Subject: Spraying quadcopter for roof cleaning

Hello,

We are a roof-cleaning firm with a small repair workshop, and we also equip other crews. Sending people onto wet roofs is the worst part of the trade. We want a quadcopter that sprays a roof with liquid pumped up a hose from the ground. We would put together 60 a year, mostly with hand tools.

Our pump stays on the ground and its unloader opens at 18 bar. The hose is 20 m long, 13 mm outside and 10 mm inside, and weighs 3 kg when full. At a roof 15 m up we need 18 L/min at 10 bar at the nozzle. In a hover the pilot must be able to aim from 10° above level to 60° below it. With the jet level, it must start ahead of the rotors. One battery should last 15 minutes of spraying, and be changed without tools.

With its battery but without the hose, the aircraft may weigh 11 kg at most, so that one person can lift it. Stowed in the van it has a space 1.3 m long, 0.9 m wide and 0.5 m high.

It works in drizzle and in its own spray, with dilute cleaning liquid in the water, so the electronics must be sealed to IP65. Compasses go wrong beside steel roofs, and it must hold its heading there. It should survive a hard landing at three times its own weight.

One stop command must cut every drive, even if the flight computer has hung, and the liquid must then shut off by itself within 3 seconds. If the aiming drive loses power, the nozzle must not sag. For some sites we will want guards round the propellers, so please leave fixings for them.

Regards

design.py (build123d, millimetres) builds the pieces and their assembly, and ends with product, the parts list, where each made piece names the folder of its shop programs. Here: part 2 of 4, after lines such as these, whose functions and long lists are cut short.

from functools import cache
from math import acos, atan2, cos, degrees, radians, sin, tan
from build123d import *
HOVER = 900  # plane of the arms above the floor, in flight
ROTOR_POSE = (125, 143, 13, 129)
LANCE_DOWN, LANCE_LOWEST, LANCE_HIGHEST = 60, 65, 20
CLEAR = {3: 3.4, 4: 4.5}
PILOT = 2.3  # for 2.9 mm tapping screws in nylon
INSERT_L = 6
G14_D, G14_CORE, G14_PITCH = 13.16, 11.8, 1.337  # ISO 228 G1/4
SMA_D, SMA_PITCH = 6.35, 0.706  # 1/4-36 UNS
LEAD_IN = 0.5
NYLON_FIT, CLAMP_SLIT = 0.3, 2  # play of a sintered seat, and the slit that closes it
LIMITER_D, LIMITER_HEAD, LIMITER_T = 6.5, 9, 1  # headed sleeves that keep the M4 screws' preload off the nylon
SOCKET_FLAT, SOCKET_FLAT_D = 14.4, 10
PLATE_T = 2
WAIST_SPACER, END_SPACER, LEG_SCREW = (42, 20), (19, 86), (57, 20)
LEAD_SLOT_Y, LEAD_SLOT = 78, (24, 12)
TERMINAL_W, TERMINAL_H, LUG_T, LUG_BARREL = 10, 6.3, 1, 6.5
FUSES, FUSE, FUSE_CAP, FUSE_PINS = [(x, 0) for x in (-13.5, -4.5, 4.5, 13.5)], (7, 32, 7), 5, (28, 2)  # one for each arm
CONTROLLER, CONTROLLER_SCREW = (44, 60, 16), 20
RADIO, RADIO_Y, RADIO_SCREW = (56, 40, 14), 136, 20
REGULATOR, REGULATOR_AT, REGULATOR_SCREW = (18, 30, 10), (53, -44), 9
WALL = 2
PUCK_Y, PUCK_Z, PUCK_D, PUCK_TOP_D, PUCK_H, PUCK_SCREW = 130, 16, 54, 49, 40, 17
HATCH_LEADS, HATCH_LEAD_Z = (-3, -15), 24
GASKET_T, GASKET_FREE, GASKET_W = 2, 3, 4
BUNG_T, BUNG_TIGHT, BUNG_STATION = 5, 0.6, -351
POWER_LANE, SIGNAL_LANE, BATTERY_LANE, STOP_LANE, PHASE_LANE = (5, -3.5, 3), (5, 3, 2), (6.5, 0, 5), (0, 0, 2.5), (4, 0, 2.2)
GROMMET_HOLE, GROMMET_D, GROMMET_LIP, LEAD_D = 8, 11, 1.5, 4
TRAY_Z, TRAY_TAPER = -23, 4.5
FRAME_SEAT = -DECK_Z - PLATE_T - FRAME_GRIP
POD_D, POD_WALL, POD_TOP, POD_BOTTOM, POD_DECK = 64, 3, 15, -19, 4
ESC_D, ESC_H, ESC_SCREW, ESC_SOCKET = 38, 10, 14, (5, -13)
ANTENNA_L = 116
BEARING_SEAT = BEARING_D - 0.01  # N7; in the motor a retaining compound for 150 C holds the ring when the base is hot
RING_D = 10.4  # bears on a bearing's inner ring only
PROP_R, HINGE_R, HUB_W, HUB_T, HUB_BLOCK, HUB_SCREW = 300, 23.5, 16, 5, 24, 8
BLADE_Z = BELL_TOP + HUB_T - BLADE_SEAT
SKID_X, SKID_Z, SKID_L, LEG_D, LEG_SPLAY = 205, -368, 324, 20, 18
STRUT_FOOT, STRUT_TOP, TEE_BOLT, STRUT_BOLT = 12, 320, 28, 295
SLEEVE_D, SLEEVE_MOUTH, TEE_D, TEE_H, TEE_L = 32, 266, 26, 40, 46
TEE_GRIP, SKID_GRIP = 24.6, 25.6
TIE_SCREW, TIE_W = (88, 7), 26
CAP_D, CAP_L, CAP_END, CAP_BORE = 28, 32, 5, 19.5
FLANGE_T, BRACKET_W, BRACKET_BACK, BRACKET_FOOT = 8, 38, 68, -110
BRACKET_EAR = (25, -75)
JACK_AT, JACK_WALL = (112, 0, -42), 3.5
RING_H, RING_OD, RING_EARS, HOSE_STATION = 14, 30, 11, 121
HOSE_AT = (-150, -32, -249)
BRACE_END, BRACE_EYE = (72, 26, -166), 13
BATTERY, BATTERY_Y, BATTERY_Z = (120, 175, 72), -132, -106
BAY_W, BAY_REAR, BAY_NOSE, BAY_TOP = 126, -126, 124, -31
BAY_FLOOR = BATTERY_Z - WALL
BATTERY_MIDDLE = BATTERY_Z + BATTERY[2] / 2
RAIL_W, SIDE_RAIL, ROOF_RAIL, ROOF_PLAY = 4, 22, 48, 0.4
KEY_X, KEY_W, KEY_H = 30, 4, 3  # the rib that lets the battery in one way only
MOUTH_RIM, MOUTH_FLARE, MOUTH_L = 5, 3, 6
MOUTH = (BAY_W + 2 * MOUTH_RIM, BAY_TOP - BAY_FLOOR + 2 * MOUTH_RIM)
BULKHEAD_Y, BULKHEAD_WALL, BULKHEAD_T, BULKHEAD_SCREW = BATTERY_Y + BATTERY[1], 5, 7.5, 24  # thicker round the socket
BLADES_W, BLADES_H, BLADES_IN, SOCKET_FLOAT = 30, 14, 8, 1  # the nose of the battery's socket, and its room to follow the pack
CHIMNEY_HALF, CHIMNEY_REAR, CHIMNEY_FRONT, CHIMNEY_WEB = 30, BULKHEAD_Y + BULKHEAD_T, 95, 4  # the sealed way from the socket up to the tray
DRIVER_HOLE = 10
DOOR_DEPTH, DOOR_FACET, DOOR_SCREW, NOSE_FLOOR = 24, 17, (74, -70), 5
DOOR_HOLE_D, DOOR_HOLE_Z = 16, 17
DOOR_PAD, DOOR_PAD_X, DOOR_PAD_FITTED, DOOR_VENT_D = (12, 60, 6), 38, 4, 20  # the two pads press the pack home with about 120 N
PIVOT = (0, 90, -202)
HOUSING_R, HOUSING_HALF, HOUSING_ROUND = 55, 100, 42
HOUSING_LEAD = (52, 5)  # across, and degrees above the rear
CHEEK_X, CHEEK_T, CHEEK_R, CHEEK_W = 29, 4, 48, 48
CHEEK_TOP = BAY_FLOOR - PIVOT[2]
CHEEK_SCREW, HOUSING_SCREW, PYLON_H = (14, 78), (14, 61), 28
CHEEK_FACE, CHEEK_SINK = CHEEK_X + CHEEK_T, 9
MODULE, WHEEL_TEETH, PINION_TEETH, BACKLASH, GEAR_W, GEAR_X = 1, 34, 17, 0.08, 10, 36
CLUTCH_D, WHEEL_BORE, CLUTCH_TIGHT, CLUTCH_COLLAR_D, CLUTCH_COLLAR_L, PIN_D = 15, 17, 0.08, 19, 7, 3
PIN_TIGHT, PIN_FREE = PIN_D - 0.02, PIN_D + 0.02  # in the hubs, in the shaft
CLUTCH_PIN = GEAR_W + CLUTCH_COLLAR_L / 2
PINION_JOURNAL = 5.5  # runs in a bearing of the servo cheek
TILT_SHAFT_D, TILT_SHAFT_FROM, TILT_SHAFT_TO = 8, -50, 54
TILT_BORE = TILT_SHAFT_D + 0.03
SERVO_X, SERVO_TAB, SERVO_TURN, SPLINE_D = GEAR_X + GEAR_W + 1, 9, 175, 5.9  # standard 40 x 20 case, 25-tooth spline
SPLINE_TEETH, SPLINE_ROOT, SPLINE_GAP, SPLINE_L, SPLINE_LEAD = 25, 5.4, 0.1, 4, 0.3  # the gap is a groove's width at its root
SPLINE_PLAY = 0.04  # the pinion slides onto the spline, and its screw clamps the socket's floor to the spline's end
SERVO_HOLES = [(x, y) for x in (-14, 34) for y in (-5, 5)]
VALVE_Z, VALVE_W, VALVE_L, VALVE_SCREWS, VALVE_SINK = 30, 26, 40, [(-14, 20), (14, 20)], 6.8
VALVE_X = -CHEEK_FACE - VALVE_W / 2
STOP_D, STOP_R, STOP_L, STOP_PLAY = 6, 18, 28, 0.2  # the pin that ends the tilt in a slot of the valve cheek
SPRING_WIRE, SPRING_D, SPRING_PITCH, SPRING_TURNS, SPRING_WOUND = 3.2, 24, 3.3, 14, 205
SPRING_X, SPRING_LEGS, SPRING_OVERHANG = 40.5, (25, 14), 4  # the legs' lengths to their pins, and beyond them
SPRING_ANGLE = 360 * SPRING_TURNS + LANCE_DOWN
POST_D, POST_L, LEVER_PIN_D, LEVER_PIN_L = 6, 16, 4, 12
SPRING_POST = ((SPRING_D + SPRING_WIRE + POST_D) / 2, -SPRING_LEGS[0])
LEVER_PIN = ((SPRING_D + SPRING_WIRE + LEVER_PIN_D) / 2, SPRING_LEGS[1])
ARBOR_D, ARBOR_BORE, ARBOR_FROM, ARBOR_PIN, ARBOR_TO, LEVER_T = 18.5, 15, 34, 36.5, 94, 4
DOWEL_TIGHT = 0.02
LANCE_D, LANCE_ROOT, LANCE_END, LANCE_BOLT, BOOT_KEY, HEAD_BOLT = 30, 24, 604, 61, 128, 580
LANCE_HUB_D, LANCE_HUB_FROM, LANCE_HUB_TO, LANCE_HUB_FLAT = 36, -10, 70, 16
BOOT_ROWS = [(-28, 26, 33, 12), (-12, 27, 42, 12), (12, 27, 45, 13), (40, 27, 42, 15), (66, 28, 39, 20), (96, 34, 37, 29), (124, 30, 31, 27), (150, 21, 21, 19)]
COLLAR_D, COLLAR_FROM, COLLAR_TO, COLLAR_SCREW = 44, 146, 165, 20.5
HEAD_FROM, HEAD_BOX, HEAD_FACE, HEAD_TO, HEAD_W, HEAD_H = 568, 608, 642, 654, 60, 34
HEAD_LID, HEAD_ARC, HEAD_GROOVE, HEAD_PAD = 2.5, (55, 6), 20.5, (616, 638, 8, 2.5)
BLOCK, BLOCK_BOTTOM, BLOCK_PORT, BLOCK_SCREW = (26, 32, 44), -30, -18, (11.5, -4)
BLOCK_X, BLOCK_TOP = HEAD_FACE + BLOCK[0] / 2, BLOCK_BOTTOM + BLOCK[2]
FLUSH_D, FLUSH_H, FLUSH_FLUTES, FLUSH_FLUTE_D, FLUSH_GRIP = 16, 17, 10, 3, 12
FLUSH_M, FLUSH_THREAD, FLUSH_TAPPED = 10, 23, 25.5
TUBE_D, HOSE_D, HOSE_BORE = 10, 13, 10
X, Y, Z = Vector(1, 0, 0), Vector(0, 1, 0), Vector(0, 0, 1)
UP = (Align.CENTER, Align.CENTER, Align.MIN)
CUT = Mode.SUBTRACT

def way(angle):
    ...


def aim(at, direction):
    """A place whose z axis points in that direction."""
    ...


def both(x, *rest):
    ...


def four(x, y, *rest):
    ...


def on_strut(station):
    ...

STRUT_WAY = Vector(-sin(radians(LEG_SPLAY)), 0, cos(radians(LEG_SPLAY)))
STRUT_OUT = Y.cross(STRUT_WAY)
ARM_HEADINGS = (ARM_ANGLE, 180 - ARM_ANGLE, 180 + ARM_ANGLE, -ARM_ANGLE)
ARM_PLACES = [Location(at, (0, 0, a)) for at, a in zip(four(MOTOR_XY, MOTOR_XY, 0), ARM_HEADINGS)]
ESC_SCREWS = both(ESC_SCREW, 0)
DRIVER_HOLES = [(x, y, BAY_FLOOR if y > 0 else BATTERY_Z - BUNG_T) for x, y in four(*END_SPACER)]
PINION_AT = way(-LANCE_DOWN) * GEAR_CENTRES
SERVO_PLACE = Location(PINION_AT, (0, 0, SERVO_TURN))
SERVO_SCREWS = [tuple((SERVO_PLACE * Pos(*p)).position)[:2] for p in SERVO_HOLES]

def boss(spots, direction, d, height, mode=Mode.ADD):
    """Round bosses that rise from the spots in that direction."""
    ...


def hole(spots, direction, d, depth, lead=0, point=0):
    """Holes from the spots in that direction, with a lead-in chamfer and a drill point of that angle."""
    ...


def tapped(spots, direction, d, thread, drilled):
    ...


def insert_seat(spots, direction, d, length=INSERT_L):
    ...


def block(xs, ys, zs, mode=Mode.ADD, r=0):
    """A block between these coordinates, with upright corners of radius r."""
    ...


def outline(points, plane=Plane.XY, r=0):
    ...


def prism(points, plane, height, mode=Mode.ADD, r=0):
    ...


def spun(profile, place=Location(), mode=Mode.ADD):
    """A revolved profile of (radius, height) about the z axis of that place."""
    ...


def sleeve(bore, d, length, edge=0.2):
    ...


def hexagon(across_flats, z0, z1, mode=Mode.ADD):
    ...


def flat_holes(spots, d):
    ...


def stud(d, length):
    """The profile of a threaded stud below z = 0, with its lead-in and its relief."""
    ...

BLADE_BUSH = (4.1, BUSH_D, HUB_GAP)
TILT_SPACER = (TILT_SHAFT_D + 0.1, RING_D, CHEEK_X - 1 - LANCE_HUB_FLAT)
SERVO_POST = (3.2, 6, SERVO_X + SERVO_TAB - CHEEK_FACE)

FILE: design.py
# ---------------------------------------------------------------- legs
def make_leg_bracket():
    """The right one, in the frame's coordinates; the left is the same piece turned round."""
    half, ear_y, ear_z = BRACKET_W / 2, *BRACKET_EAR
    side = Plane.XZ.offset(-half)
    with BuildPart() as room:
        prism([(BRACKET_BACK, TRAY_Z - FLANGE_T), (JACK_AT[0] - JACK_WALL, TRAY_Z - FLANGE_T), (JACK_AT[0] - JACK_WALL, -56), (114, BRACKET_FOOT + 4), (BRACKET_BACK + 12, BRACKET_FOOT + 4), (BRACKET_BACK, BRACKET_FOOT + 22)], side.offset(3.5), BRACKET_W - 7)
        boss([on_strut(SLEEVE_MOUTH)], STRUT_WAY, SLEEVE_D, STRUT_TOP - SLEEVE_MOUTH + 4, CUT)
    with BuildPart() as part:
        prism([(BRACKET_BACK, TRAY_Z), (JACK_AT[0] - 6, TRAY_Z), (JACK_AT[0], TRAY_Z - 8), (JACK_AT[0], -52), (120, -60), (132, BRACKET_FOOT + 6), (122, BRACKET_FOOT), (BRACKET_BACK + 10, BRACKET_FOOT), (BRACKET_BACK, BRACKET_FOOT + 16)], side, BRACKET_W, r=4)
        block((WAIST_SPACER[0] - 7, 92), (-ear_y - 2, ear_y + 2), (TRAY_Z - FLANGE_T, TRAY_Z), r=5)
        prism([(y, z) for y in (-1, 1) for y, z in [(y * half, TRAY_Z - 4), (y * (ear_y + 6), ear_z + 8), (y * (ear_y + 6), ear_z - 6), (y * half, ear_z - 14)][::-y]], Plane.YZ.offset(BRACKET_BACK), 5)
        spun([(0, 0), (SLEEVE_D / 2 - 1, 0), (SLEEVE_D / 2, 1), (SLEEVE_D / 2, STRUT_TOP - SLEEVE_MOUTH), (SLEEVE_D / 2 - 4, STRUT_TOP - SLEEVE_MOUTH + 4), (0, STRUT_TOP - SLEEVE_MOUTH + 4)], aim(on_strut(SLEEVE_MOUTH), STRUT_WAY))
        add(room.part, mode=CUT)
        hole([on_strut(SLEEVE_MOUTH)], STRUT_WAY, LEG_D + NYLON_FIT, STRUT_TOP - SLEEVE_MOUTH, LEAD_IN)
        hole([on_strut(STRUT_BOLT) - Y * half], Y, CLEAR[4], BRACKET_W)
        flange = [(x, s * y, TRAY_Z - FLANGE_T) for x, y in (WAIST_SPACER, LEG_SCREW) for s in (1, -1)]
        hole(flange, Z, LIMITER_D, FLANGE_T)
        hole(flange, Z, LIMITER_HEAD + 0.6, FRAME_SEAT - TRAY_Z + FLANGE_T)
        hole([(BRACKET_BACK, s * ear_y, ear_z) for s in (1, -1)], X, CLEAR[4], 5)
        tie = [(TIE_SCREW[0], s * TIE_SCREW[1], BRACKET_FOOT) for s in (1, -1)]
        boss(tie, Z, 11, 10)
        insert_seat(tie, Z, 4)
        # way in for the payload leads, seat for their socket
        block((79, 87), (-13, 13), (TRAY_Z - FLANGE_T, TRAY_Z), CUT, r=3.5)
        hole([JACK_AT], -X, 8.3, JACK_WALL)
    return part.part


def make_leg_tie():
    """Joins the feet of the leg brackets under the battery, so that a landing cannot spread them."""
    with BuildPart() as part:
        with BuildSketch():
            RectangleRounded(2 * TIE_SCREW[0] + 14, TIE_W, 4)
            flat_holes(four(*TIE_SCREW), CLEAR[4])
            with Locations(*both(40, 0)):
                SlotOverall(68, 14, mode=CUT)
        extrude(amount=PLATE_T)
    return part.part


def make_skid_tee():
    """The strut comes down the z axis, the skid lies along y."""
    with BuildPart() as part:
        r = TEE_D / 2
        spun([(0, -TEE_L / 2), (r - 1.2, -TEE_L / 2), (r, 6 - TEE_L / 2), (r, TEE_L / 2 - 6), (r - 1.2, TEE_L / 2), (0, TEE_L / 2)], aim((0, 0, 0), Y))
        spun([(0, 0), (r - 0.3, 0), (r - 0.3, TEE_H - 1), (r - 1.3, TEE_H), (0, TEE_H)])
        for z, grip, d in ((TEE_BOLT, TEE_GRIP, 4), (0, SKID_GRIP, 3)):
            boss([(-r, 0, z)], X, 2 * d + 1, TEE_D)
            hole([(-r, 0, z)], X, CLEAR[d], TEE_D)
            for s in (1, -1):
                hole([(s * grip / 2, 0, z)], X * s, 2 * d + 2, 2)
        for s in (1, -1):
            hole([(0, s * TEE_L / 2, 0)], Y * -s, LEG_D + NYLON_FIT, TEE_L / 2, LEAD_IN)
        hole([(0, 0, TEE_H)], -Z, LEG_D + NYLON_FIT, TEE_H - STRUT_FOOT, LEAD_IN)
    return part.part


def make_skid_cap():
    r = CAP_D / 2
    with BuildPart() as part:
        spun([(0, CAP_L), (r - 3, CAP_L), (r, CAP_L - 3), (r, 17), (r - 1, 15.5), (r - 1, 11), (r, 9.5), (r, 5), (r - 2, 0), (LEG_D / 2 + 0.5, 0), (CAP_BORE / 2, 1), (CAP_BORE / 2, CAP_L - CAP_END), (0, CAP_L - CAP_END)])
    return part.part


def clamp_ring(place):
    """A slit ring on the strut, which is that place's z axis; its ears point along x."""
    with Locations(place):
        Cylinder(RING_OD / 2, RING_H)
        with Locations((RING_OD / 2 + 1, 0, 0)):
            Box(14, RING_EARS, RING_H - 2)


def clamp_bore(place):
    with Locations(place):
        with Locations((RING_OD / 2, 0, 0)):
            Box(RING_OD, CLAMP_SLIT, RING_H + 8, mode=CUT)
    hole([(place * Pos(0, 0, -RING_H)).position], Axis(place).direction, LEG_D + NYLON_FIT, 2 * RING_H)
    hole([(place * Pos(RING_SCREW, -8, 0)).position], Plane(place).y_dir, CLEAR[3], 16)


RING_SCREW = RING_OD / 2 + 3.5


def ring_place(side, station):
    p, w = on_strut(station), STRUT_WAY
    return Plane((side * p.X, 0, p.Z), x_dir=(side * STRUT_OUT.X, 0, STRUT_OUT.Z), z_dir=(side * w.X, 0, w.Z)).location


BRACE_STATION = SLEEVE_MOUTH - RING_H / 2
HOSE_RING = ring_place(-1, HOSE_STATION) * Rot(0, 0, -90)


def brace(side):
    """Ties the tilt housing to a leg; in the frame's coordinates."""
    place, end = ring_place(side, BRACE_STATION), Vector(side * BRACE_END[0], *BRACE_END[1:])
    start = (place * Pos(-12, 4, -1)).position
    knee = end + Vector(side * 9, -3, -5)
    with BuildPart() as part:
        clamp_ring(place)
        with BuildSketch(Plane(start, x_dir=(knee - start).cross(Z), z_dir=knee - start)) as bar:
            RectangleRounded(15, 10, 3)
        extrude(bar.sketch, (knee - start).length + 2)
        boss([end], -Z, 18, BRACE_EYE)
        hole([end], Z, 18.6, 14)
        hole([end], -Z, CLEAR[4], 14)
        hole([end - Z * BRACE_EYE], -Z, 9.5, 6)
        hole([(place * Pos(0, 0, RING_H / 2)).position], Axis(place).direction, SLEEVE_D + 4, 8)
        clamp_bore(place)
    return part.part


def make_right_brace():
    return brace(1)


def make_left_brace():
    return brace(-1)


def make_hose_bracket():
    """In the frame's coordinates."""
    place, seat = HOSE_RING, Vector(HOSE_AT)
    with BuildPart() as part:
        clamp_ring(place)
        with BuildSketch(Plane.XY.offset(seat.Z)) as shelf:
            with Locations((seat.X, seat.Y)):
                Circle(14)
            with Locations((place.position.X + 3, -4)):
                Circle(10)
            make_hull()
        extrude(shelf.sketch, -8)
        hole([seat], -Z, 16.5, 8, LEAD_IN)
        clamp_bore(place)
    return part.part


# ---------------------------------------------------------------- battery bay
def door_lugs(length):
    """Lugs on both side walls, from the door's seam forward or backward."""
    (x, z), wall = DOOR_SCREW, BAY_W / 2 - WALL + 0.5
    for s in (1, -1):
        prism([(s * wall, z - 15), (s * (x + 6.5), z - 5.5), (s * (x + 6.5), z + 5.5), (s * wall, z + 15)][::s], Plane.XZ.offset(-BAY_REAR), -length)


def bay_section(y, width, height, z=(BAY_FLOOR + BAY_TOP) / 2):
    return outline(four(width / 2, height / 2), Plane((0, y, z), x_dir=X, z_dir=-Y))


def chimney_land():
    with BuildSketch() as land:
        with Locations((0, (CHIMNEY_REAR + CHIMNEY_FRONT) / 2)):
            RectangleRounded(2 * (CHIMNEY_HALF + GASKET_W), CHIMNEY_FRONT - CHIMNEY_REAR + 2 * GASKET_W, 1 + GASKET_W)
            RectangleRounded(2 * CHIMNEY_HALF, CHIMNEY_FRONT - CHIMNEY_REAR, 1, mode=CUT)
    return land.sketch


def make_battery_bay():
    half, room, ear_y, ear_z = BAY_W / 2, BAY_W / 2 - WALL, *BRACKET_EAR
    roof, pack_top, py = BAY_TOP - WALL, BATTERY_Z + BATTERY[2], PIVOT[1]
    plan = lambda w, y: [(half - w, y), (half - w, 66 - w / 2), (CHEEK_FACE + 5 - w, BAY_NOSE - w), (-CHEEK_FACE - 5 + w, BAY_NOSE - w), (w - half, 66 - w / 2), (w - half, y)]
    with BuildPart() as part:
        prism(plan(0, BAY_REAR), Plane.XY.offset(BAY_FLOOR), BAY_TOP - BAY_FLOOR)
        chamfer([e for e in part.edges().group_by(Axis.Z)[0] if e.center().Y > BAY_REAR], 1)
        # rim for the door's gasket
        loft([bay_section(BAY_REAR, *MOUTH), bay_section(BAY_REAR + WALL, *MOUTH), bay_section(BAY_REAR + WALL + MOUTH_L, BAY_W - WALL, BAY_TOP - BAY_FLOOR - WALL)], ruled=True)
        # pylon for the tilt fork
        block((-CHEEK_X, CHEEK_X), (py - CHEEK_W / 2, py + CHEEK_W / 2), (BAY_FLOOR - PYLON_H, BAY_FLOOR))
        # seats for the leg brackets and the door
        for s in (1, -1):
            boss([(s * room, y, ear_z) for y in (ear_y, -ear_y)], X * s, 13, BRACKET_BACK - room)
        door_lugs(10)
        prism(plan(WALL, BAY_REAR - 1), Plane.XY.offset(BATTERY_Z), roof - BATTERY_Z, CUT)
        # the pack runs between rails, and stops on the bulkhead
        for s in (1, -1):
            for z in (BATTERY_MIDDLE + SIDE_RAIL, BATTERY_MIDDLE - SIDE_RAIL):
                block((s * (BATTERY[0] / 2 + NYLON_FIT), s * room), (BAY_REAR, BULKHEAD_Y), (z - RAIL_W / 2, z + RAIL_W / 2))
            boss([(s * room, y, ear_z) for y in (ear_y, -ear_y)], X * -s, 9, room - BATTERY[0] / 2 - 2 * NYLON_FIT)
            block((s * ROOF_RAIL, s * (ROOF_RAIL + RAIL_W)), (BAY_REAR, BULKHEAD_Y), (pack_top + ROOF_PLAY, roof))
        loft([bay_section(y, BATTERY[0] + 2 * (NYLON_FIT + flare), BATTERY[2] + ROOF_PLAY + 2 * flare, BATTERY_MIDDLE + ROOF_PLAY / 2) for y, flare in ((BAY_REAR, MOUTH_FLARE), (BAY_REAR + MOUTH_L, 0))], mode=CUT)
        prism([(BAY_REAR + MOUTH_L, roof), (BAY_REAR + MOUTH_L + 2, pack_top - KEY_H), (BULKHEAD_Y, pack_top - KEY_H), (BULKHEAD_Y, roof)], Plane.YZ.offset(KEY_X - KEY_W / 2), KEY_W)
        block((-room, room), (BULKHEAD_Y, BULKHEAD_Y + BULKHEAD_WALL), (BATTERY_Z, roof))
        block((-BULKHEAD_SCREW - 10, BULKHEAD_SCREW + 10), (BULKHEAD_Y, BULKHEAD_Y + BULKHEAD_T), (BATTERY_MIDDLE - 12, BATTERY_MIDDLE + 12))
        prism(plan(1, BULKHEAD_Y), Plane.XY.offset(BATTERY_Z), NOSE_FLOOR - WALL)
        block((4 - CHEEK_X, CHEEK_X - 4), (py - CHEEK_W / 2 + 4, py + CHEEK_W / 2 - 4), (BAY_FLOOR - PYLON_H, BAY_FLOOR), CUT, r=4)
        for s in (1, -1):
            seats = [(s * CHEEK_X, py + y, PIVOT[2] + z) for y, z in both(*CHEEK_SCREW)]
            boss(seats, X * -s, 9, 9)
            insert_seat(seats, X * -s, 4)
            hole([(s * BRACKET_BACK, y, ear_z) for y in (ear_y, -ear_y)], X * -s, 5, 6.5)
        insert_seat(both(DOOR_SCREW[0], BAY_REAR, DOOR_SCREW[1]), Y, 4)
        # pads under the frame, with sunk screws, and stoppered holes in the floor for the driver
        block((-CHIMNEY_HALF, CHIMNEY_HALF), (LEAD_SLOT_Y - 6, CHIMNEY_FRONT), (BAY_TOP, BAY_TOP + CHIMNEY_WEB))
        pads = four(*END_SPACER, roof)
        boss(pads, Z, 14, TRAY_Z - roof)
        hole(pads, Z, LIMITER_D, TRAY_Z - roof)
        hole(pads, Z, LIMITER_HEAD + 0.6, FRAME_SEAT - roof)
        boss(DRIVER_HOLES, Z, DRIVER_HOLE + 5, BUNG_T)
        hole(DRIVER_HOLES, Z, DRIVER_HOLE, BUNG_T)
        # chimney, through which the socket goes in and its leads rise
        extrude(Pos(0, 0, BAY_TOP) * chimney_land(), TRAY_Z - GASKET_T - BAY_TOP)
        block((-CHIMNEY_HALF, CHIMNEY_HALF), (CHIMNEY_REAR, END_SPACER[1] - 7.5), (roof, BAY_TOP + CHIMNEY_WEB), CUT, r=4)
        block((-11, 11), (LEAD_SLOT_Y - 14, LEAD_SLOT_Y + 14), (roof, BAY_TOP + CHIMNEY_WEB), CUT, r=6)
        # window and grommets of the battery's socket
        w, h = BLADES_W / 2 + SOCKET_FLOAT, BLADES_H / 2 + SOCKET_FLOAT
        block((-w, w), (BULKHEAD_Y, BULKHEAD_Y + BULKHEAD_T), (BATTERY_MIDDLE - h, BATTERY_MIDDLE + h), CUT)
        hole(both(BULKHEAD_SCREW, BULKHEAD_Y, BATTERY_MIDDLE), Y, GROMMET_HOLE, BULKHEAD_T)
        hole(both(BULKHEAD_SCREW, BULKHEAD_Y, BATTERY_MIDDLE), Y, GROMMET_D + 1.5, BULKHEAD_T - WALL)
    return part.part


def door_holes():
    """Places on the inside of the door's corner facets, facing inward."""
    middle = Vector(BAY_W / 2 - DOOR_FACET / 2, BAY_REAR - DOOR_DEPTH + DOOR_FACET / 2) + way(135) * WALL
    return [aim((s * middle.X, middle.Y, BATTERY_MIDDLE + z), (-s, 1, 0)) for s in (1, -1) for z in (DOOR_HOLE_Z, -DOOR_HOLE_Z)]


def make_battery_door():
    half, face, rear, seat = BAY_W / 2, BAY_REAR - GASKET_T, BAY_REAR - DOOR_DEPTH, BATTERY_Y - DOOR_PAD_FITTED

    def plan(w, y):
        facet = DOOR_FACET + w * tan(radians(22.5))
        right = [(half - facet, rear + w), (half - w, rear + facet), (half - w, y)]
        return right + [(-x, y) for x, y in right[::-1]]

    with BuildPart() as part:
        prism(plan(0, face), Plane.XY.offset(BAY_FLOOR), BAY_TOP - BAY_FLOOR)
        chamfer([e for e in part.edges().group_by(Axis.Z)[0] if e.center().Y < face - 0.1], 1)
        extrude(bay_section(face, *MOUTH), 3, dir=-Y)
        # the lugs meet the bay's, and so set the gasket's squeeze
        door_lugs(-6)
        extrude(bay_section(face, *[size + 2 * NYLON_FIT for size in MOUTH]), GASKET_T, dir=Y, mode=CUT)
        prism(plan(WALL, BAY_REAR), Plane.XY.offset(BATTERY_Z - NYLON_FIT), BAY_TOP - WALL - BATTERY_Z + NYLON_FIT, CUT)
        hole(both(DOOR_SCREW[0], BAY_REAR, DOOR_SCREW[1]), -Y, CLEAR[4], 6)
        for x in (DOOR_PAD_X, -DOOR_PAD_X):
            # seats for the pads
            block((x - 1, x + 1), (rear + 1, seat), (BATTERY_Z - 1, BAY_TOP - 1))
            block((x - DOOR_PAD[0] / 2, x + DOOR_PAD[0] / 2), (seat - WALL, seat), (BATTERY_Z - 1, BAY_TOP - 1))
        with Locations(*door_holes()):
            Cylinder(DOOR_HOLE_D / 2, 3 * WALL, mode=CUT)
        for z in (BATTERY_MIDDLE + 12, BATTERY_MIDDLE - 12):
            block((-32, 32), (rear, rear + 0.7), (z - 1, z + 1), CUT)
    return part.part


def make_door_gasket():
    with BuildPart() as part:
        with BuildSketch():
            RectangleRounded(*MOUTH, 1)
            RectangleRounded(*[size - 2 * GASKET_W for size in MOUTH], 1, mode=CUT)
        extrude(amount=GASKET_FREE)
    return part.part


def make_chimney_gasket():
    with BuildPart() as part:
        extrude(chimney_land(), GASKET_FREE)
    return part.part


def make_door_pad():
    with BuildPart() as part:
        with BuildSketch():
            RectangleRounded(*DOOR_PAD[:2], 2)
        extrude(amount=DOOR_PAD[2])
    return part.part


# ---------------------------------------------------------------- tilt drive
@cache
def cheek():
    """x points forward and y up, from the pivot; the valve cheek is fitted turned round."""
    with BuildPart() as part:
        with BuildSketch() as plan:
            Circle(CHEEK_R)
            Rectangle(CHEEK_W, CHEEK_TOP, align=(Align.CENTER, Align.MIN))
            fillet(plan.vertices().filter_by(lambda v: v.Y > 1), 4)
            flat_holes([(0, 0)], BEARING_SEAT)
            flat_holes(both(*CHEEK_SCREW), CLEAR[4])
            flat_holes(both(*HOUSING_SCREW), 3)
        extrude(amount=CHEEK_T)
        with Locations(*both(*CHEEK_SCREW, CHEEK_T)):
            CounterSinkHole(CLEAR[4] / 2, CHEEK_SINK / 2, CHEEK_T, 90)
    return part.part


def make_servo_cheek():
    with BuildPart() as part:
        add(cheek())
        hole(SERVO_SCREWS, Z, 3, CHEEK_T)
        hole([PINION_AT], Z, BEARING_SEAT, CHEEK_T)
    return part.part


def make_valve_cheek():
    play = degrees(STOP_PLAY / STOP_R)
    with BuildPart() as part:
        add(cheek())
        hole(VALVE_SCREWS, Z, CLEAR[3], CHEEK_T, (VALVE_SINK - CLEAR[3]) / 2)
        hole([SPRING_POST], Z, POST_D - DOWEL_TIGHT, CHEEK_T)
        with BuildSketch() as slot:
            with BuildLine(mode=Mode.PRIVATE):
                swing = CenterArc((0, 0), STOP_R, 180 - LANCE_HIGHEST + play, LANCE_HIGHEST + LANCE_LOWEST - 2 * play)
            SlotArc(swing, STOP_D + 2 * STOP_PLAY)
        extrude(slot.sketch, CHEEK_T, dir=Z, mode=CUT)
    return part.part


def housing_exit(side):
    out = Vector(0, -cos(radians(HOUSING_LEAD[1])), sin(radians(HOUSING_LEAD[1])))
    return aim(X * side * HOUSING_LEAD[0] + out * HOUSING_R, out)


def housing(side):
    """Half of the cover of the tilt drive, about the pivot."""
    def skin(inset, mode):
        with BuildPart() as drum:
            boss([(0, 0, 0)], X * side, 2 * (HOUSING_R - inset), HOUSING_HALF - inset)
            fillet(drum.edges().sort_by(Axis.X)[-1 if side > 0 else 0], HOUSING_ROUND - inset)
            block((0, side * (CHEEK_FACE + 2.5 * (not inset))), (inset - CHEEK_W / 2 - 2.5, CHEEK_W / 2 + 2.5 - inset), (0, CHEEK_TOP - 0.5 + inset))
        add(drum.part, mode=mode)

    lug = Vector(side * BRACE_END[0], *BRACE_END[1:]) - Vector(PIVOT)
    up, down = way(LANCE_HIGHEST), way(-LANCE_LOWEST)
    with BuildPart() as part:
        skin(0, Mode.ADD)
        boss([lug], Z, 16, 6)
        block((lug.X - 8, lug.X + 8), (lug.Y, lug.Y + 45), (lug.Z, lug.Z + 6))
        skin(WALL, CUT)
        # slot in which the lance swings
        edges = [way(LANCE_HIGHEST + 90) * 46, way(LANCE_HIGHEST + 90) * 46 + up * 90, (up + down) * 90, way(-LANCE_LOWEST - 90) * 46 + down * 90, way(-LANCE_LOWEST - 90) * 46]
        prism([(p.X, p.Y) for p in edges], Plane.YZ.offset(-CHEEK_X), 2 * CHEEK_X, CUT)
        hole([lug], Z, CLEAR[4], 6)
        hole([(side * CHEEK_FACE, y, z) for y, z in both(*HOUSING_SCREW)], X * side, CLEAR[3], 3)
        with Locations(housing_exit(side)):
            Cylinder(GROMMET_HOLE / 2, 4 * WALL, mode=CUT)
        if side < 0:
            hole([(VALVE_X, -HOUSING_R, VALVE_Z)], Y, 19, 2 * HOUSING_R)
    return part.part


def make_servo_housing():
    return housing(1)


def make_valve_housing():
    return housing(-1)


def gear_outline(teeth):
    """Involute teeth of 20 degrees, the first on the x axis."""
    pitch = MODULE * teeth / 2
    base, root, tip = pitch * cos(radians(20)), pitch - 1.25 * MODULE, pitch + MODULE
    involute = lambda r: degrees(tan(acos(base / r)) - acos(base / r))
    half = lambda r: 90 / teeth - degrees(BACKLASH / 2 / pitch) + involute(pitch) - involute(max(r, base))
    radii = [max(base, root) + (tip - max(base, root)) * k / 4 for k in range(5)]
    edges = []
    for k in range(teeth):
        a, b = 360 * k / teeth, 360 * (k + 1) / teeth
        rising, falling = [[way(a + s * half(r)) * r for r in radii] for s in (-1, 1)]
        feet = way(a - half(root)) * root, way(a + half(root)) * root
        edges += [Edge.make_spline(rising), Edge.make_three_point_arc(rising[-1], way(a) * tip, falling[-1]), Edge.make_spline(falling[::-1])]
        edges += [Edge.make_three_point_arc(feet[1], way((a + b) / 2) * root, way(b - half(root)) * root)]
        if base > root:
            edges += [Edge.make_line(feet[0], rising[0]), Edge.make_line(falling[0], feet[1])]
    return Face(Wire(edges))


def make_tilt_wheel():
    with BuildPart() as part:
        extrude(gear_outline(WHEEL_TEETH), GEAR_W, dir=Z)
        hole([(0, 0, GEAR_W)], -Z, WHEEL_BORE, GEAR_W, LEAD_IN)
    return part.part


CLUTCH_PROFILE = [(CLUTCH_D / 2 - LEAD_IN, 0), (CLUTCH_D / 2, LEAD_IN), (CLUTCH_D / 2, GEAR_W), (CLUTCH_COLLAR_D / 2, GEAR_W), (CLUTCH_COLLAR_D / 2, GEAR_W + CLUTCH_COLLAR_L)]


def make_clutch_hub():
    """Pinned to the shaft; the wheel sits on it on a tolerance ring, which slips when the lance is struck."""
    top = GEAR_W + CLUTCH_COLLAR_L
    with BuildPart() as part:
        spun([(0, 0), *CLUTCH_PROFILE, (0, top)])
        hole([(0, 0, 0)], Z, TILT_BORE, top, 0.3)
        hole([(-CLUTCH_COLLAR_D / 2, 0, CLUTCH_PIN)], X, PIN_TIGHT, CLUTCH_COLLAR_D)
    return part.part


def spline_outline(play=0):
    """The servo's 25-tooth spline, with flanks at 45 degrees; the play comes off its diameters."""
    depth = (SPLINE_D - SPLINE_ROOT) / 2
    with BuildSketch() as sketch:
        Circle((SPLINE_D - play) / 2)
        with PolarLocations((SPLINE_ROOT - play) / 2, SPLINE_TEETH):
            Polygon((0, -SPLINE_GAP / 2), (depth, -SPLINE_GAP / 2 - depth), (depth, SPLINE_GAP / 2 + depth), (0, SPLINE_GAP / 2), align=None, mode=CUT)
    return sketch.sketch


def make_servo_pinion():
    with BuildPart() as part:
        extrude(gear_outline(PINION_TEETH), GEAR_W, dir=Z)
        spun([(0, 0), (TILT_SHAFT_D / 2, 0), (TILT_SHAFT_D / 2, LEAD_IN - PINION_JOURNAL), (TILT_SHAFT_D / 2 - LEAD_IN, -PINION_JOURNAL), (0, -PINION_JOURNAL)])
        extrude(Pos(0, 0, GEAR_W) * spline_outline(), SPLINE_L, dir=-Z, mode=CUT)
        with Locations((0, 0, GEAR_W)):
            CounterSinkHole(3.2 / 2, SPLINE_D / 2 + SPLINE_LEAD, GEAR_W + PINION_JOURNAL, 90)
    return part.part


SHAFT_PINS = (GEAR_X + CLUTCH_PIN, 0, -ARBOR_PIN)


def make_tilt_shaft():
    with BuildPart() as part:
        boss([(0, 0, TILT_SHAFT_FROM)], Z, TILT_SHAFT_D, TILT_SHAFT_TO - TILT_SHAFT_FROM)
        chamfer(part.edges().filter_by(GeomType.CIRCLE), LEAD_IN)
        hole([(-TILT_SHAFT_D / 2, 0, z) for z in SHAFT_PINS], X, PIN_FREE, TILT_SHAFT_D)
    return part.part


def lever_plan():
    with BuildSketch() as plan:
        Circle(ARBOR_D / 2 + 2)
        with Locations(LEVER_PIN):
            Circle(LEVER_PIN_D + 0.5)
        make_hull()
    return plan.sketch

def make_spring_arbor():
    """Carries the balance spring, and winds it by the pin in its lever; z runs outward from the lance."""
    with BuildPart() as part:
        boss([(0, 0, ARBOR_FROM)], Z, ARBOR_D, ARBOR_TO - ARBOR_FROM)
        chamfer(part.edges().sort_by(Axis.Z)[0], LEAD_IN)
        extrude(Pos(0, 0, ARBOR_TO - LEVER_T) * lever_plan(), LEVER_T, dir=Z)
        hole([(0, 0, ARBOR_FROM)], Z, TILT_BORE, ARBOR_TO - ARBOR_FROM, 0.3)
        hole([(0, 0, ARBOR_TO)], -Z, ARBOR_BORE, ARBOR_TO + TILT_SHAFT_FROM)
        hole([(-ARBOR_D / 2, 0, ARBOR_PIN)], X, PIN_TIGHT, ARBOR_D)
        hole([(*LEVER_PIN, ARBOR_TO)], -Z, LEVER_PIN_D - DOWEL_TIGHT, LEVER_T)
    return part.part


@cache
def spring_path():
    """From the tip of the leg on the cheek's post to the tip of the leg on the lever."""
    with BuildLine() as path:
        coil = Helix(SPRING_PITCH, SPRING_PITCH * SPRING_ANGLE / 360, SPRING_D / 2, center=(0, 0, SPRING_X))
        first = Line(coil @ 0 - Y * (SPRING_LEGS[0] + SPRING_OVERHANG), coil @ 0)
        last = Line(coil @ 1, coil @ 1 + way(SPRING_ANGLE + 90) * (SPRING_LEGS[1] + SPRING_OVERHANG))
    return first, coil, last


def make_balance_spring():
    first, _, last = spring_path()
    r, s = (SPRING_D - SPRING_PITCH) / 2, (SPRING_D + SPRING_PITCH) / 2
    low, high = (first @ 1).Z - SPRING_PITCH / 2, (last @ 0).Z + SPRING_PITCH / 2
    with BuildPart() as part:
        spun([(r, low), (s, low), (s, high), (r, high)])
        for leg in (first, last):
            boss([leg @ 0], leg % 0, SPRING_WIRE, leg.length)
    return part.part


def make_tilt_spacer():
    return sleeve(*TILT_SPACER)


def make_servo_post():
    return sleeve(*SERVO_POST)


def make_blade_bush():
    return sleeve(*BLADE_BUSH, 0)


# ---------------------------------------------------------------- lance: x along it, y to the left
LANCE_HUB_BORE, LANCE_HUB_BOLT_FLAT = LANCE_D + 0.15, LANCE_HUB_D / 2 - 0.8


def make_lance_hub():
    r = LANCE_HUB_D / 2
    with BuildPart() as part:
        boss([(LANCE_HUB_FROM, 0, 0)], X, LANCE_HUB_D, LANCE_HUB_TO - LANCE_HUB_FROM)
        chamfer(part.edges().filter_by(GeomType.CIRCLE), LEAD_IN)
        hole([(LANCE_HUB_TO, 0, 0)], -X, LANCE_HUB_BORE, LANCE_HUB_TO - LANCE_ROOT, LEAD_IN)
        for s in (1, -1):
            block((LANCE_HUB_FROM, -LANCE_HUB_FROM), (s * LANCE_HUB_FLAT, s * r), (-r, r), CUT)
            hole([(LANCE_BOLT, s * LANCE_HUB_BOLT_FLAT, 0)], Y * s, SOCKET_FLAT_D, 2)
        hole([(0, -r, 0)], Y, TILT_BORE, LANCE_HUB_D)
        hole([(LANCE_HUB_FROM, 0, 0)], X, PIN_TIGHT, LANCE_ROOT - LANCE_HUB_FROM)
        hole([(LANCE_BOLT, r, 0)], -Y, 4.1, LANCE_HUB_D)
        hole([(STOP_R, r, 0)], -Y, STOP_D - DOWEL_TIGHT, r - CHEEK_FACE + STOP_L + 1, point=140)
    return part.part


def rounded_section(station, half_w, half_h, r):
    with BuildSketch(Plane.YZ.offset(station)) as sketch:
        RectangleRounded(2 * half_w, 2 * half_h, r)
    return sketch.sketch


BOOT_KEY_Z, BOOT_RECESS_D = 26, 12


def make_lance_boot():
    middle = (COLLAR_FROM + COLLAR_TO) / 2 + 2
    with BuildPart() as part:
        loft([rounded_section(*row) for row in BOOT_ROWS])
        rows = [(x - (k == 0), w - WALL, h - WALL, r - WALL) for k, (x, w, h, r) in enumerate(BOOT_ROWS)]
        loft([rounded_section(*row) for row in rows], mode=CUT)
        spun([(0, 0), (COLLAR_D / 2 - 1, 0), (COLLAR_D / 2, 2), (COLLAR_D / 2, COLLAR_TO - COLLAR_FROM - 2), (COLLAR_D / 2 - 2, COLLAR_TO - COLLAR_FROM), (0, COLLAR_TO - COLLAR_FROM)], aim((COLLAR_FROM, 0, 0), X))
        ears = [(middle, s * COLLAR_SCREW, -7) for s in (1, -1)]
        boss(ears, Z, 10, 14)
        boss([(BOOT_KEY, 0, 12)], Z, BOOT_RECESS_D + 4, BOOT_KEY_Z - 12 + 3)
        hole([(COLLAR_TO, 0, 0)], -X, LANCE_D + NYLON_FIT, COLLAR_TO - BOOT_KEY + 10, LEAD_IN)
        block((COLLAR_FROM - 4, COLLAR_TO), (-30, 30), (-0.6, 0.6), CUT)
        hole(ears, Z, CLEAR[3], 14)
        for ear in ears:
            with BuildSketch(Plane(aim(ear, -Z))) as pocket:
                RegularPolygon(5.8 / 2, 6, major_radius=False)
            extrude(pocket.sketch, 10, mode=CUT)
        hole([(x, y, -z) for x, y, z in ears], Z, 7.4, 10)
        hole([(BOOT_KEY, 0, BOOT_KEY_Z)], -Z, PILOT, 14)
        hole([(BOOT_KEY, 0, BOOT_KEY_Z)], Z, BOOT_RECESS_D, 10)
        hole([(0, -30, 0)], Y, RING_D + 2 * NYLON_FIT, 60)
        # way for the stop pin, and for driver and socket to the lance's bolt
        hole([(STOP_R, 0, 0)], Y, STOP_D + 1, 30)
        hole([(LANCE_BOLT, -32, 0)], Y, 12, 64)
    return part.part


def make_lance_head():
    w, h = HEAD_W / 2, HEAD_H / 2
    with BuildPart() as part:
        boss([(HEAD_FROM, 0, 0)], X, 37, 16)
        loft([rounded_section(HEAD_FROM + 14, 18, 18, 17), rounded_section(HEAD_FROM + 26, 21, 18, 14), rounded_section(HEAD_BOX, w - 2, h - 0.2, 7)])
        with BuildSketch(Plane.YZ.offset(HEAD_BOX)) as box:
            Rectangle(HEAD_W, HEAD_H)
            chamfer(box.vertices(), 3)
        extrude(box.sketch, HEAD_TO - HEAD_BOX)
        # raised lid with a hollow rear edge and a groove along each side, and a pad on each flank
        with BuildSketch(Plane.XY.offset(h)) as lid:
            with Locations(((HEAD_BOX + HEAD_TO) / 2, 0)):
                RectangleRounded(HEAD_TO - HEAD_BOX, HEAD_W - 12, 2)
            flat_holes([(HEAD_BOX + HEAD_ARC[1] - HEAD_ARC[0], 0)], 2 * HEAD_ARC[0])
        extrude(lid.sketch, HEAD_LID)
        start, end, half, rise = HEAD_PAD
        for s in (1, -1):
            block((HEAD_BOX, HEAD_TO), (s * (HEAD_GROOVE - 0.75), s * (HEAD_GROOVE + 0.75)), (h + 1, h + HEAD_LID), CUT)
            prism([(start, s * w), (start + rise, s * (w + rise)), (end - rise, s * (w + rise)), (end, s * w)][::-s], Plane.XY.offset(-half), 2 * half)
        boss([(HEAD_BOLT, -19, 0)], Y, 10, 38)
        block((HEAD_FACE, HEAD_TO), (-BLOCK[1] / 2 - NYLON_FIT, BLOCK[1] / 2 + NYLON_FIT), (-h, BLOCK_TOP + NYLON_FIT), CUT)
        hole([(BLOCK_X, 0, BLOCK_TOP)], Z, FLUSH_D + 1.5, 10)
        block((HEAD_FACE + 4, HEAD_TO), (-w, 0), (-h, BLOCK_PORT + 10), CUT)
        hole([(HEAD_FROM, 0, 0)], X, LANCE_D + NYLON_FIT, LANCE_END - HEAD_FROM, LEAD_IN)
        hole([(LANCE_END, 0, 0)], X, LANCE_D - 4, 8)
        block((HEAD_BOX + 3, HEAD_FACE - 9), (3 - w, w - 3), (3 - h, h - 3), CUT, r=3)
        hole([(HEAD_BOLT, -19, 0)], Y, CLEAR[4], 38)
        insert_seat([(HEAD_FACE, y, z) for y, z in both(*BLOCK_SCREW)], -X, 3)
    return part.part


PORT_THREAD, PORT_TAPPED, BLOCK_CORNER = 7, 9.5, 3
FLUSH_SEAT_D, FLUSH_SEAT = 13.2, 1.2


def make_nozzle_block():
    """Its upright passage is the z axis; the nozzle screws in from +x, the supply from -y."""
    length, width, _ = BLOCK
    with BuildPart() as part:
        block((-length / 2, length / 2), (-width / 2, width / 2), (BLOCK_BOTTOM, BLOCK_TOP), r=BLOCK_CORNER)
        tapped([(0, 0, BLOCK_TOP)], -Z, FLUSH_M, FLUSH_TAPPED, BLOCK_TOP - BLOCK_PORT)
        hole([(0, 0, BLOCK_TOP)], -Z, FLUSH_SEAT_D, FLUSH_SEAT)
        for mouth, direction, depth in (((length / 2, 0, BLOCK_PORT), -X, length / 2), ((0, -width / 2, BLOCK_PORT), Y, width / 2)):
            hole([mouth], direction, G14_CORE, depth, point=140)
            hole([mouth], direction, G14_D, PORT_TAPPED)
        hole([(length / 2, y, z) for y, z in both(*BLOCK_SCREW)], -X, CLEAR[3], length)
    return part.part


FLUSH_PROFILE = [*stud(FLUSH_M, FLUSH_THREAD), (FLUSH_D / 2, 0), (FLUSH_D / 2, FLUSH_H - 1), (FLUSH_D / 2 - 1, FLUSH_H), (0, FLUSH_H)]
FLUSH_FLUTE_SPOTS = [way(360 * k / FLUSH_FLUTES) * (FLUSH_D / 2 + 0.8) for k in range(FLUSH_FLUTES)]


def make_flush_cap():
    with BuildPart() as part:
        spun(FLUSH_PROFILE)
        hole([p + Z * FLUSH_H for p in FLUSH_FLUTE_SPOTS], -Z, FLUSH_FLUTE_D, FLUSH_GRIP)
    return part.part


# ---------------------------------------------------------------- standard parts
def shank(d, length):
    return [(0, -length), (0.385 * d, -length), (d / 2, 0.12 * d - length)]


@cache
def button_screw(d, length):
    """ISO 7380"""
    r, h = 0.95 * d, 0.55 * d
    with BuildPart() as part:
        with BuildSketch(Plane.XZ):
            with BuildLine():
                Polyline((0.385 * d, h), (0, h), *shank(d, length), (d / 2, 0), (r, 0), (r, 0.15 * h))
                ThreePointArc((r, 0.15 * h), (0.72 * d, 0.68 * h), (0.385 * d, h))
            make_face()
        revolve(axis=Axis.Z)
        hexagon(d / 2 + 0.5, 0.4 * h, h, CUT)
    return part.part


@cache
def cap_screw(d, length):
    """ISO 4762"""
    r = 0.75 * d + 0.5
    with BuildPart() as part:
        spun([*shank(d, length), (d / 2, 0), (r, 0), (r, 0.9 * d), (r - 0.08 * d, d), (0, d)])
        hexagon(d / 2 + 1, 0.45 * d, d, CUT)
    return part.part


@cache
def sunk_screw(d, length):
    """ISO 10642"""
    with BuildPart() as part:
        spun([*shank(d, length), (d / 2, -0.62 * d), (1.12 * d, 0), (0, 0)])
        hexagon(d / 2 + 0.5, -0.44 * d, 0, CUT)
    return part.part


@cache
def tapping_screw(length, pointed=True):
    tip_r, tip_l = (0.3, 2.3) if pointed else (1.15, 0.3)
    with BuildPart() as part:
        spun([(0, -length), (tip_r, -length), (1.45, tip_l - length), (1.45, 0), (2.75, 0), (2.75, 1.4), (1.8, 2.4), (0, 2.4)])
        block((-1.4, 1.4), (-0.35, 0.35), (1.1, 2.4), CUT)
        block((-0.35, 0.35), (-1.4, 1.4), (1.1, 2.4), CUT)
    return part.part


@cache
def lock_nut(d):
    """ISO 10511"""
    flats = 1.5 * d + 1
    with BuildPart() as part:
        hexagon(flats, 0, 0.8 * d)
        spun([(0, 0.8 * d), (0.47 * flats, 0.8 * d), (0.4 * flats, d + 1), (0, d + 1)])
        hole([(0, 0, 0)], Z, d, d + 1)
    return part.part


@cache
def turned_part(*profile):
    with BuildPart() as part:
        spun(profile)
    return part.part


def insert(d, length=INSERT_L):
    return turned_part((d / 2, -length), (d / 2 + 0.5, -length), (d / 2 + 0.5, 0), (d / 2, 0))


def limiter(grip):
    """Its head lies on z = 0."""
    return turned_part((CLEAR[4] / 2, -grip), (LIMITER_D / 2, -grip), (LIMITER_D / 2, 0), (LIMITER_HEAD / 2, 0), (LIMITER_HEAD / 2, LIMITER_T), (CLEAR[4] / 2, LIMITER_T))


def dowel(d, length):
    """ISO 8734"""
    return turned_part((0, 0), (0.4 * d, 0), (d / 2, 0.1 * d), (d / 2, length - 0.1 * d), (0.4 * d, length), (0, length))


def membrane(d):
    return turned_part((0, 0), (d / 2, 0), (d / 2, 0.4), (0, 0.4))


def jam_nut(d, flats, height):
    with BuildPart() as part:
        hexagon(flats, 0, height)
        hole([(0, 0, 0)], Z, d, height)
    return part.part


def make_o_ring():
    with BuildPart() as part:
        Torus((FLUSH_M + 1.5) / 2, 0.75)
    return part.part


def make_grommet():
    """The wall lies below z = 0."""
    bore, neck, lip = LEAD_D / 2, GROMMET_HOLE / 2, GROMMET_D / 2
    return turned_part((bore, GROMMET_LIP), (neck, GROMMET_LIP), (lip, 0.5), (lip, 0), (neck, 0), (neck, -WALL), (lip, -WALL), (lip, -WALL - 0.5), (neck, -WALL - GROMMET_LIP), (bore, -WALL - GROMMET_LIP))


GROMMET_H = WALL + 2 * GROMMET_LIP


def make_shoulder_screw():
    """Its shoulder is as long as a grommet, and ends on z = 0."""
    with BuildPart() as part:
        spun([*shank(3, 4), (1.5, 0), (LEAD_D / 2, 0), (LEAD_D / 2, GROMMET_H), (5, GROMMET_H), (5, GROMMET_H + 2), (0, GROMMET_H + 2)])
        hexagon(2, GROMMET_H, GROMMET_H + 2, CUT)
    return part.part


def make_thumb_screw():
    with BuildPart() as part:
        spun([*shank(4, 12), (2, 0), (4, 0), (4, 3), (6, 4), (6, 9), (5, 10), (0, 10)])
        hole([way(30 * k) * 6.3 + Z * 3 for k in range(12)], Z, 1.6, 8)
    return part.part


# ---------------------------------------------------------------- bought units
def cased_unit(size, screws, sockets):
    """An electronic unit that stands on z = 0, with M3 threads below and keyed sockets in its sides."""
    w, d, h = size
    with BuildPart() as part:
        block((-w / 2, w / 2), (-d / 2, d / 2), (0, h), r=3)
        chamfer(part.edges().group_by(Axis.Z)[-1], 1)
        hole(screws, Z, 3, 6)
        for x, y, z in sockets:
            with Locations((x, y, z)):
                Box(*((4, 7, 4) if abs(x) == w / 2 else (7, 4, 4)), mode=CUT)
    return part.part


def make_flight_controller():
    w, d, h = CONTROLLER
    return cased_unit(CONTROLLER, [(0, CONTROLLER_SCREW), (0, -CONTROLLER_SCREW)], [(x, s * d / 2, 5) for x in (-14, -4.5, 4.5, 14) for s in (1, -1)]
                      + both(w / 2, -4, 5) + [(w / 2, 8, 5)] + both(12, HATCH_LEADS[0], h) + [(-12, HATCH_LEADS[1], h)])


def make_radio_unit():
    return cased_unit(RADIO, both(RADIO_SCREW, 0), [(x, -RADIO[1] / 2, 8) for x in (-20, -8, 8, 20)] + [(-RADIO[0] / 2, 0, 8)])


def make_regulator():
    return cased_unit(REGULATOR, [(0, REGULATOR_SCREW), (0, -REGULATOR_SCREW)], [(0, -REGULATOR[1] / 2, 6)])


def make_connector(width, length, height):
    """A mated, keyed plug and socket lying along y; the plug is the outer half."""
    with BuildPart() as part:
        prism([(-width / 2, 0), (width / 2, 0), (width / 2, height * 0.7), (width / 2 - height * 0.3, height), (-width / 2, height)], Plane.XZ, -length)
        for y in (0.55, 0.7, 0.8, 0.9):
            block((-width / 2, width / 2), (y * length, y * length + 0.5), (height - 0.4, height), CUT)
    return part.part


def make_terminal(d):
    with BuildPart() as part:
        Box(TERMINAL_W, TERMINAL_W, TERMINAL_H, align=UP)
        hole([(0, 0, 0)], Z, d, TERMINAL_H)
    return part.part


def make_arm_fuse():
    """It lies along y, on its two end caps."""
    w, l, h = FUSE
    with BuildPart() as part:
        block((0.5 - w / 2, w / 2 - 0.5), (1 - l / 2, l / 2 - 1), (0.5, h - 0.5))
        for s in (1, -1):
            block((-w / 2, w / 2), (s * (l / 2 - FUSE_CAP), s * l / 2), (0, h))
    return part.part


def make_lug(d):
    """A crimped ring lug whose sleeved barrel points along y."""
    with BuildPart() as part:
        with BuildSketch():
            Circle(TERMINAL_W / 2 - 0.25)
            Rectangle(LUG_BARREL - 1, 8, align=(Align.CENTER, Align.MIN))
            flat_holes([(0, 0)], d + 0.3)
        extrude(amount=LUG_T)
        boss([(0, 7, LUG_BARREL / 2)], Y, LUG_BARREL, 11)
        hole([(0, 18, LUG_BARREL / 2)], -Y, BATTERY_LANE[2], 9)
    return part.part


def make_speed_controller():
    """Its supply and throttle leads are potted in; the motor's three leads plug into its top."""
    with BuildPart() as part:
        add(sleeve(14, ESC_D, ESC_H, 0.8))
        hole(ESC_SCREWS, Z, 3, 6)
        hole([(k * ESC_SOCKET[0], ESC_SOCKET[1], ESC_H) for k in (-1, 0, 1)], -Z, 3.5, 8)
    return part.part


def make_puck():
    with BuildPart() as part:
        spun([(0, 0), (PUCK_D / 2, 0), (PUCK_D / 2, 5), (PUCK_D / 2 - 0.7, 5.5), (PUCK_TOP_D / 2, PUCK_H), (0, PUCK_H)])
        fillet(part.edges().filter_by(GeomType.CIRCLE).sort_by(Axis.Z)[-1], 2)
        # its lid lies within a rim, and has a dimple
        spun([(PUCK_TOP_D / 2 - 3.5, PUCK_H), (PUCK_TOP_D / 2 - 3, PUCK_H - 0.6), (PUCK_TOP_D / 2 - 2.5, PUCK_H)], mode=CUT)
        hole([(0, 0, PUCK_H)], -Z, 3, 0.4)
        boss([(0, 0, 0)], -Z, 9, 13)
        hole(both(PUCK_SCREW, 0), Z, 3, 7)
    return part.part


def make_rod_antenna():
    return turned_part((0, 7), (SMA_D / 2, 7), (SMA_D / 2, 0), (7, 0), (7, -14), (6.3, -16), (6.3, -60), (4.5, 3 - ANTENNA_L), (3, -ANTENNA_L), (0, -ANTENNA_L))


def make_battery():
    w, d, h = BATTERY
    with BuildPart() as part:
        with BuildSketch(Plane.XZ):
            with Locations((0, h / 2)):
                RectangleRounded(w, h, 5)
        extrude(amount=-d)
        block((-BLADES_W / 2 - 0.2, BLADES_W / 2 + 0.2), (d - BLADES_IN - 1, d), ((h - BLADES_H) / 2 - 0.2, (h + BLADES_H) / 2 + 0.2), CUT)
        block((KEY_X - KEY_W / 2 - 1, KEY_X + KEY_W / 2 + 1), (0, d), (h - KEY_H - 0.5, h), CUT)
        # handle
        block((-30, 30), (-14, 0), (h / 2 - 5, h / 2 + 5), r=0)
        block((-24, 24), (-10, 0), (h / 2 - 5, h / 2 + 5), CUT)
    return part.part


def make_battery_socket():
    """Its flange lies on y = 0, on the grommets behind the bulkhead."""
    with BuildPart() as part:
        block((-BULKHEAD_SCREW - 5, BULKHEAD_SCREW + 5), (0, 5), (-9, 9))
        block((-BLADES_W / 2, BLADES_W / 2), (-GROMMET_LIP - BULKHEAD_T - BLADES_IN, 10), (-BLADES_H / 2, BLADES_H / 2))
        chamfer(part.edges().group_by(Axis.Y)[0], 1.5)
        hole(both(BULKHEAD_SCREW, 0, 0), Y, 3, 5)
    return part.part


def make_servo():
    """Its output is the z axis, and points to -z."""
    with BuildPart() as part:
        block((-10, 30), (-10, 10), (0, 38), r=2)
        block((-17.5, 37.5), (-9, 9), (SERVO_TAB, SERVO_TAB + 2.5), r=2)
        hole([(x, y, SERVO_TAB) for x, y in SERVO_HOLES], Z, CLEAR[3], 2.5)
        hole([(0, 0, 0)], Z, SPLINE_D + 0.1, 6)
    return part.part


def make_servo_spline():
    """The servo's output shaft, from the face of its case; it is tapped M3 for the pinion's screw."""
    end, r = GEAR_X + GEAR_W - SPLINE_L - SERVO_X, SPLINE_D / 2
    with BuildPart() as part:
        extrude(Pos(0, 0, end) * spline_outline(SPLINE_PLAY), SPLINE_L, dir=Z)
        spun([(r - SPLINE_LEAD, end), (r, end), (r, end + SPLINE_LEAD)], mode=CUT)
        boss([(0, 0, end + SPLINE_L)], Z, SPLINE_D, 7)
        hole([(0, 0, end)], Z, 3, 6)
    return part.part


def make_valve():
    """x along its passage, y up from the pivot, z out from the cheek."""
    with BuildPart() as part:
        block((-VALVE_L / 2, VALVE_L / 2), (16, VALVE_Z + 10), (0, VALVE_W), r=2)
        # its gear motor
        block((-17, 17), (17, VALVE_Z + 8), (VALVE_W, VALVE_W + 22), r=4)
        hole(VALVE_SCREWS, Z, 3, 7.5)
        for s in (1, -1):
            hole([(s * VALVE_L / 2, VALVE_Z, VALVE_W / 2)], X * -s, G14_D, 10)
        hole([(-VALVE_L / 2, VALVE_Z, VALVE_W / 2)], X, 7, VALVE_L)
    return part.part


FITTING_L, FITTING_GRIP = 32, 14


def push_in(z):
    """The profile of a push-in end for 10 mm tube, with its release collar, whose mouth is at z."""
    return [(8, z - 5), (6.3, z - 4), (6.3, z - 2), (8.3, z - 2), (8.3, z), (TUBE_D / 2 + 0.1, z), (TUBE_D / 2 + 0.1, z - FITTING_GRIP), (4, z - FITTING_GRIP)]


def make_straight_fitting():
    with BuildPart() as part:
        hexagon(15, 0, 6)
        hole([(0, 0, 0)], Z, 8, 6)
        spun([(4, -PORT_THREAD), (G14_D / 2, -PORT_THREAD), (G14_D / 2, 6), (8, 6), *push_in(FITTING_L)])
    return part.part


BEND_GUARD_L = 10


def make_bend_guard():
    """Grips the release collar of a fitting, whose mouth is at z = 0."""
    return turned_part((8.2, -2), (9.3, -2), (9.3, 2), (7, 5), (7, BEND_GUARD_L), (TUBE_D / 2, BEND_GUARD_L), (TUBE_D / 2, 0), (8.2, 0))


ELBOW_RISE, ELBOW_L = 26, 24


def make_elbow_fitting():
    """Its thread points to -z, its mouth to +x."""
    with BuildPart() as part:
        hexagon(15, 0, 8)
        boss([(0, 0, -PORT_THREAD)], Z, G14_D, PORT_THREAD + ELBOW_RISE)
        spun([(0, -8), (6, -8), (8, -6), *push_in(ELBOW_L), (0, ELBOW_L - FITTING_GRIP)], aim((0, 0, ELBOW_RISE), X))
        hole([(0, 0, -PORT_THREAD)], Z, 8, PORT_THREAD + ELBOW_RISE + 3)
        hole([(-4, 0, ELBOW_RISE)], X, 8.4, ELBOW_L)
    return part.part


BULKHEAD_L, COUPLING_L, HOSE_GRIP, HOSE_LEAN = 22, 16, 8, 5


def make_bulkhead_fitting():
    with BuildPart() as part:
        hexagon(20, 0, 5)
        hole([(0, 0, 0)], Z, 8, 5)
        spun([(4, 8 - BULKHEAD_L), (G14_D / 2, 8 - BULKHEAD_L), (G14_D / 2, -BULKHEAD_L), (8, -BULKHEAD_L), (8, 5), *push_in(24)])
    return part.part


def make_hose_coupling():
    return turned_part((4, PORT_THREAD), (G14_D / 2, PORT_THREAD), (G14_D / 2, 0), (9, 0), (9, -2), (10, -3), (10, -9), (8, -11), (8, -COUPLING_L), (HOSE_D / 2, -COUPLING_L),
                       (HOSE_D / 2, HOSE_GRIP - COUPLING_L), (4, HOSE_GRIP - COUPLING_L))


HOSE_TOP = HOSE_GRIP - COUPLING_L - BULKHEAD_L


def make_supply_hose():
    """The length of it that hangs between the coupling and the floor."""
    drop = HOVER + HOSE_AT[2] + HOSE_TOP
    with BuildPart() as part:
        with BuildLine(Plane.XZ) as run:
            straight = Line((0, 0), (0, -20))
            bend = JernArc(straight @ 1, straight % 1, 600, -HOSE_LEAN)
            Line(bend @ 1, bend @ 1 + (bend % 1) * drop)
        with BuildSketch() as bore:
            Circle(HOSE_D / 2)
            Circle(HOSE_BORE / 2, mode=CUT)
        sweep(bore.sketch, run.line)
        split(bisect_by=Plane.XY.offset(-drop))
    return part.part


def make_nozzle():
    with BuildPart() as part:
        hexagon(17, 0, 7)
        hole([(0, 0, 0)], Z, 7, 7)
        spun([(3.5, -PORT_THREAD), (G14_D / 2, -PORT_THREAD), (G14_D / 2, 7), (6, 13), (4, 17), (1.5, 17), (1.5, 13), (3.5, 9)])
    return part.part


def make_payload_plug():
    """A right-angle M8 plug; it screws on along -z, and its lead leaves along x."""
    with BuildPart() as part:
        spun([(0, 6), (4, 6), (4, 0), (6, 0), (6, 18), (5, 19), (0, 19)])
        spun([(0, 0), (5.5, 0), (5.5, 10), (3.2, 24), (0, 24)], aim((0, 0, 12.5), X))
    return part.part


def make_payload_socket():
    with BuildPart() as part:
        hexagon(12, 0, 4)
        spun([(0, -8), (4, -8), (4, 4), (5, 4), (5, 10), (4, 10), (4, 16), (0, 16)])
    return part.part


if __name__ == "__main__":
    AIR = Pos(0, 0, HOVER)
    ARMS = [AIR * place for place in ARM_PLACES]
    MOTORS = [arm * Pos(0, 0, POD_TOP) for arm in ARMS]
    PROPS = [motor * Rot(0, 0, pose - heading) for motor, pose, heading in zip(MOTORS, ROTOR_POSE, ARM_HEADINGS)]
    HINGES = [prop * Rot(0, 0, a) * Pos(HINGE_R, 0, BLADE_Z) for prop in PROPS for a in (0, 180)]
    SIDES = [AIR, AIR * Rot(0, 0, 180)]
    LEGS = [AIR * ring_place(s, 0) for s in (1, -1)]
    RINGS = [AIR * ring_place(side, BRACE_STATION) for side in (1, -1)] + [AIR * HOSE_RING]
    TILT = AIR * Pos(*PIVOT)
    FORK = TILT * Plane.YZ.location
    LEFT_FORK = FORK * Rot(0, 180, 0)
    SHAFT = FORK * Rot(0, 0, -LANCE_DOWN)
    SERVO = FORK * SERVO_PLACE
    ARBOR = LEFT_FORK * Rot(0, 0, LANCE_DOWN)
    TILT_BEARINGS = [FORK * Pos(0, 0, CHEEK_X - 1), LEFT_FORK * Pos(0, 0, CHEEK_X - 1), SERVO * aim((0, 0, CHEEK_FACE + 1), -Z)]
    LANCE = TILT * Rot(-LANCE_DOWN, 0, 0) * Rot(0, 0, 90)
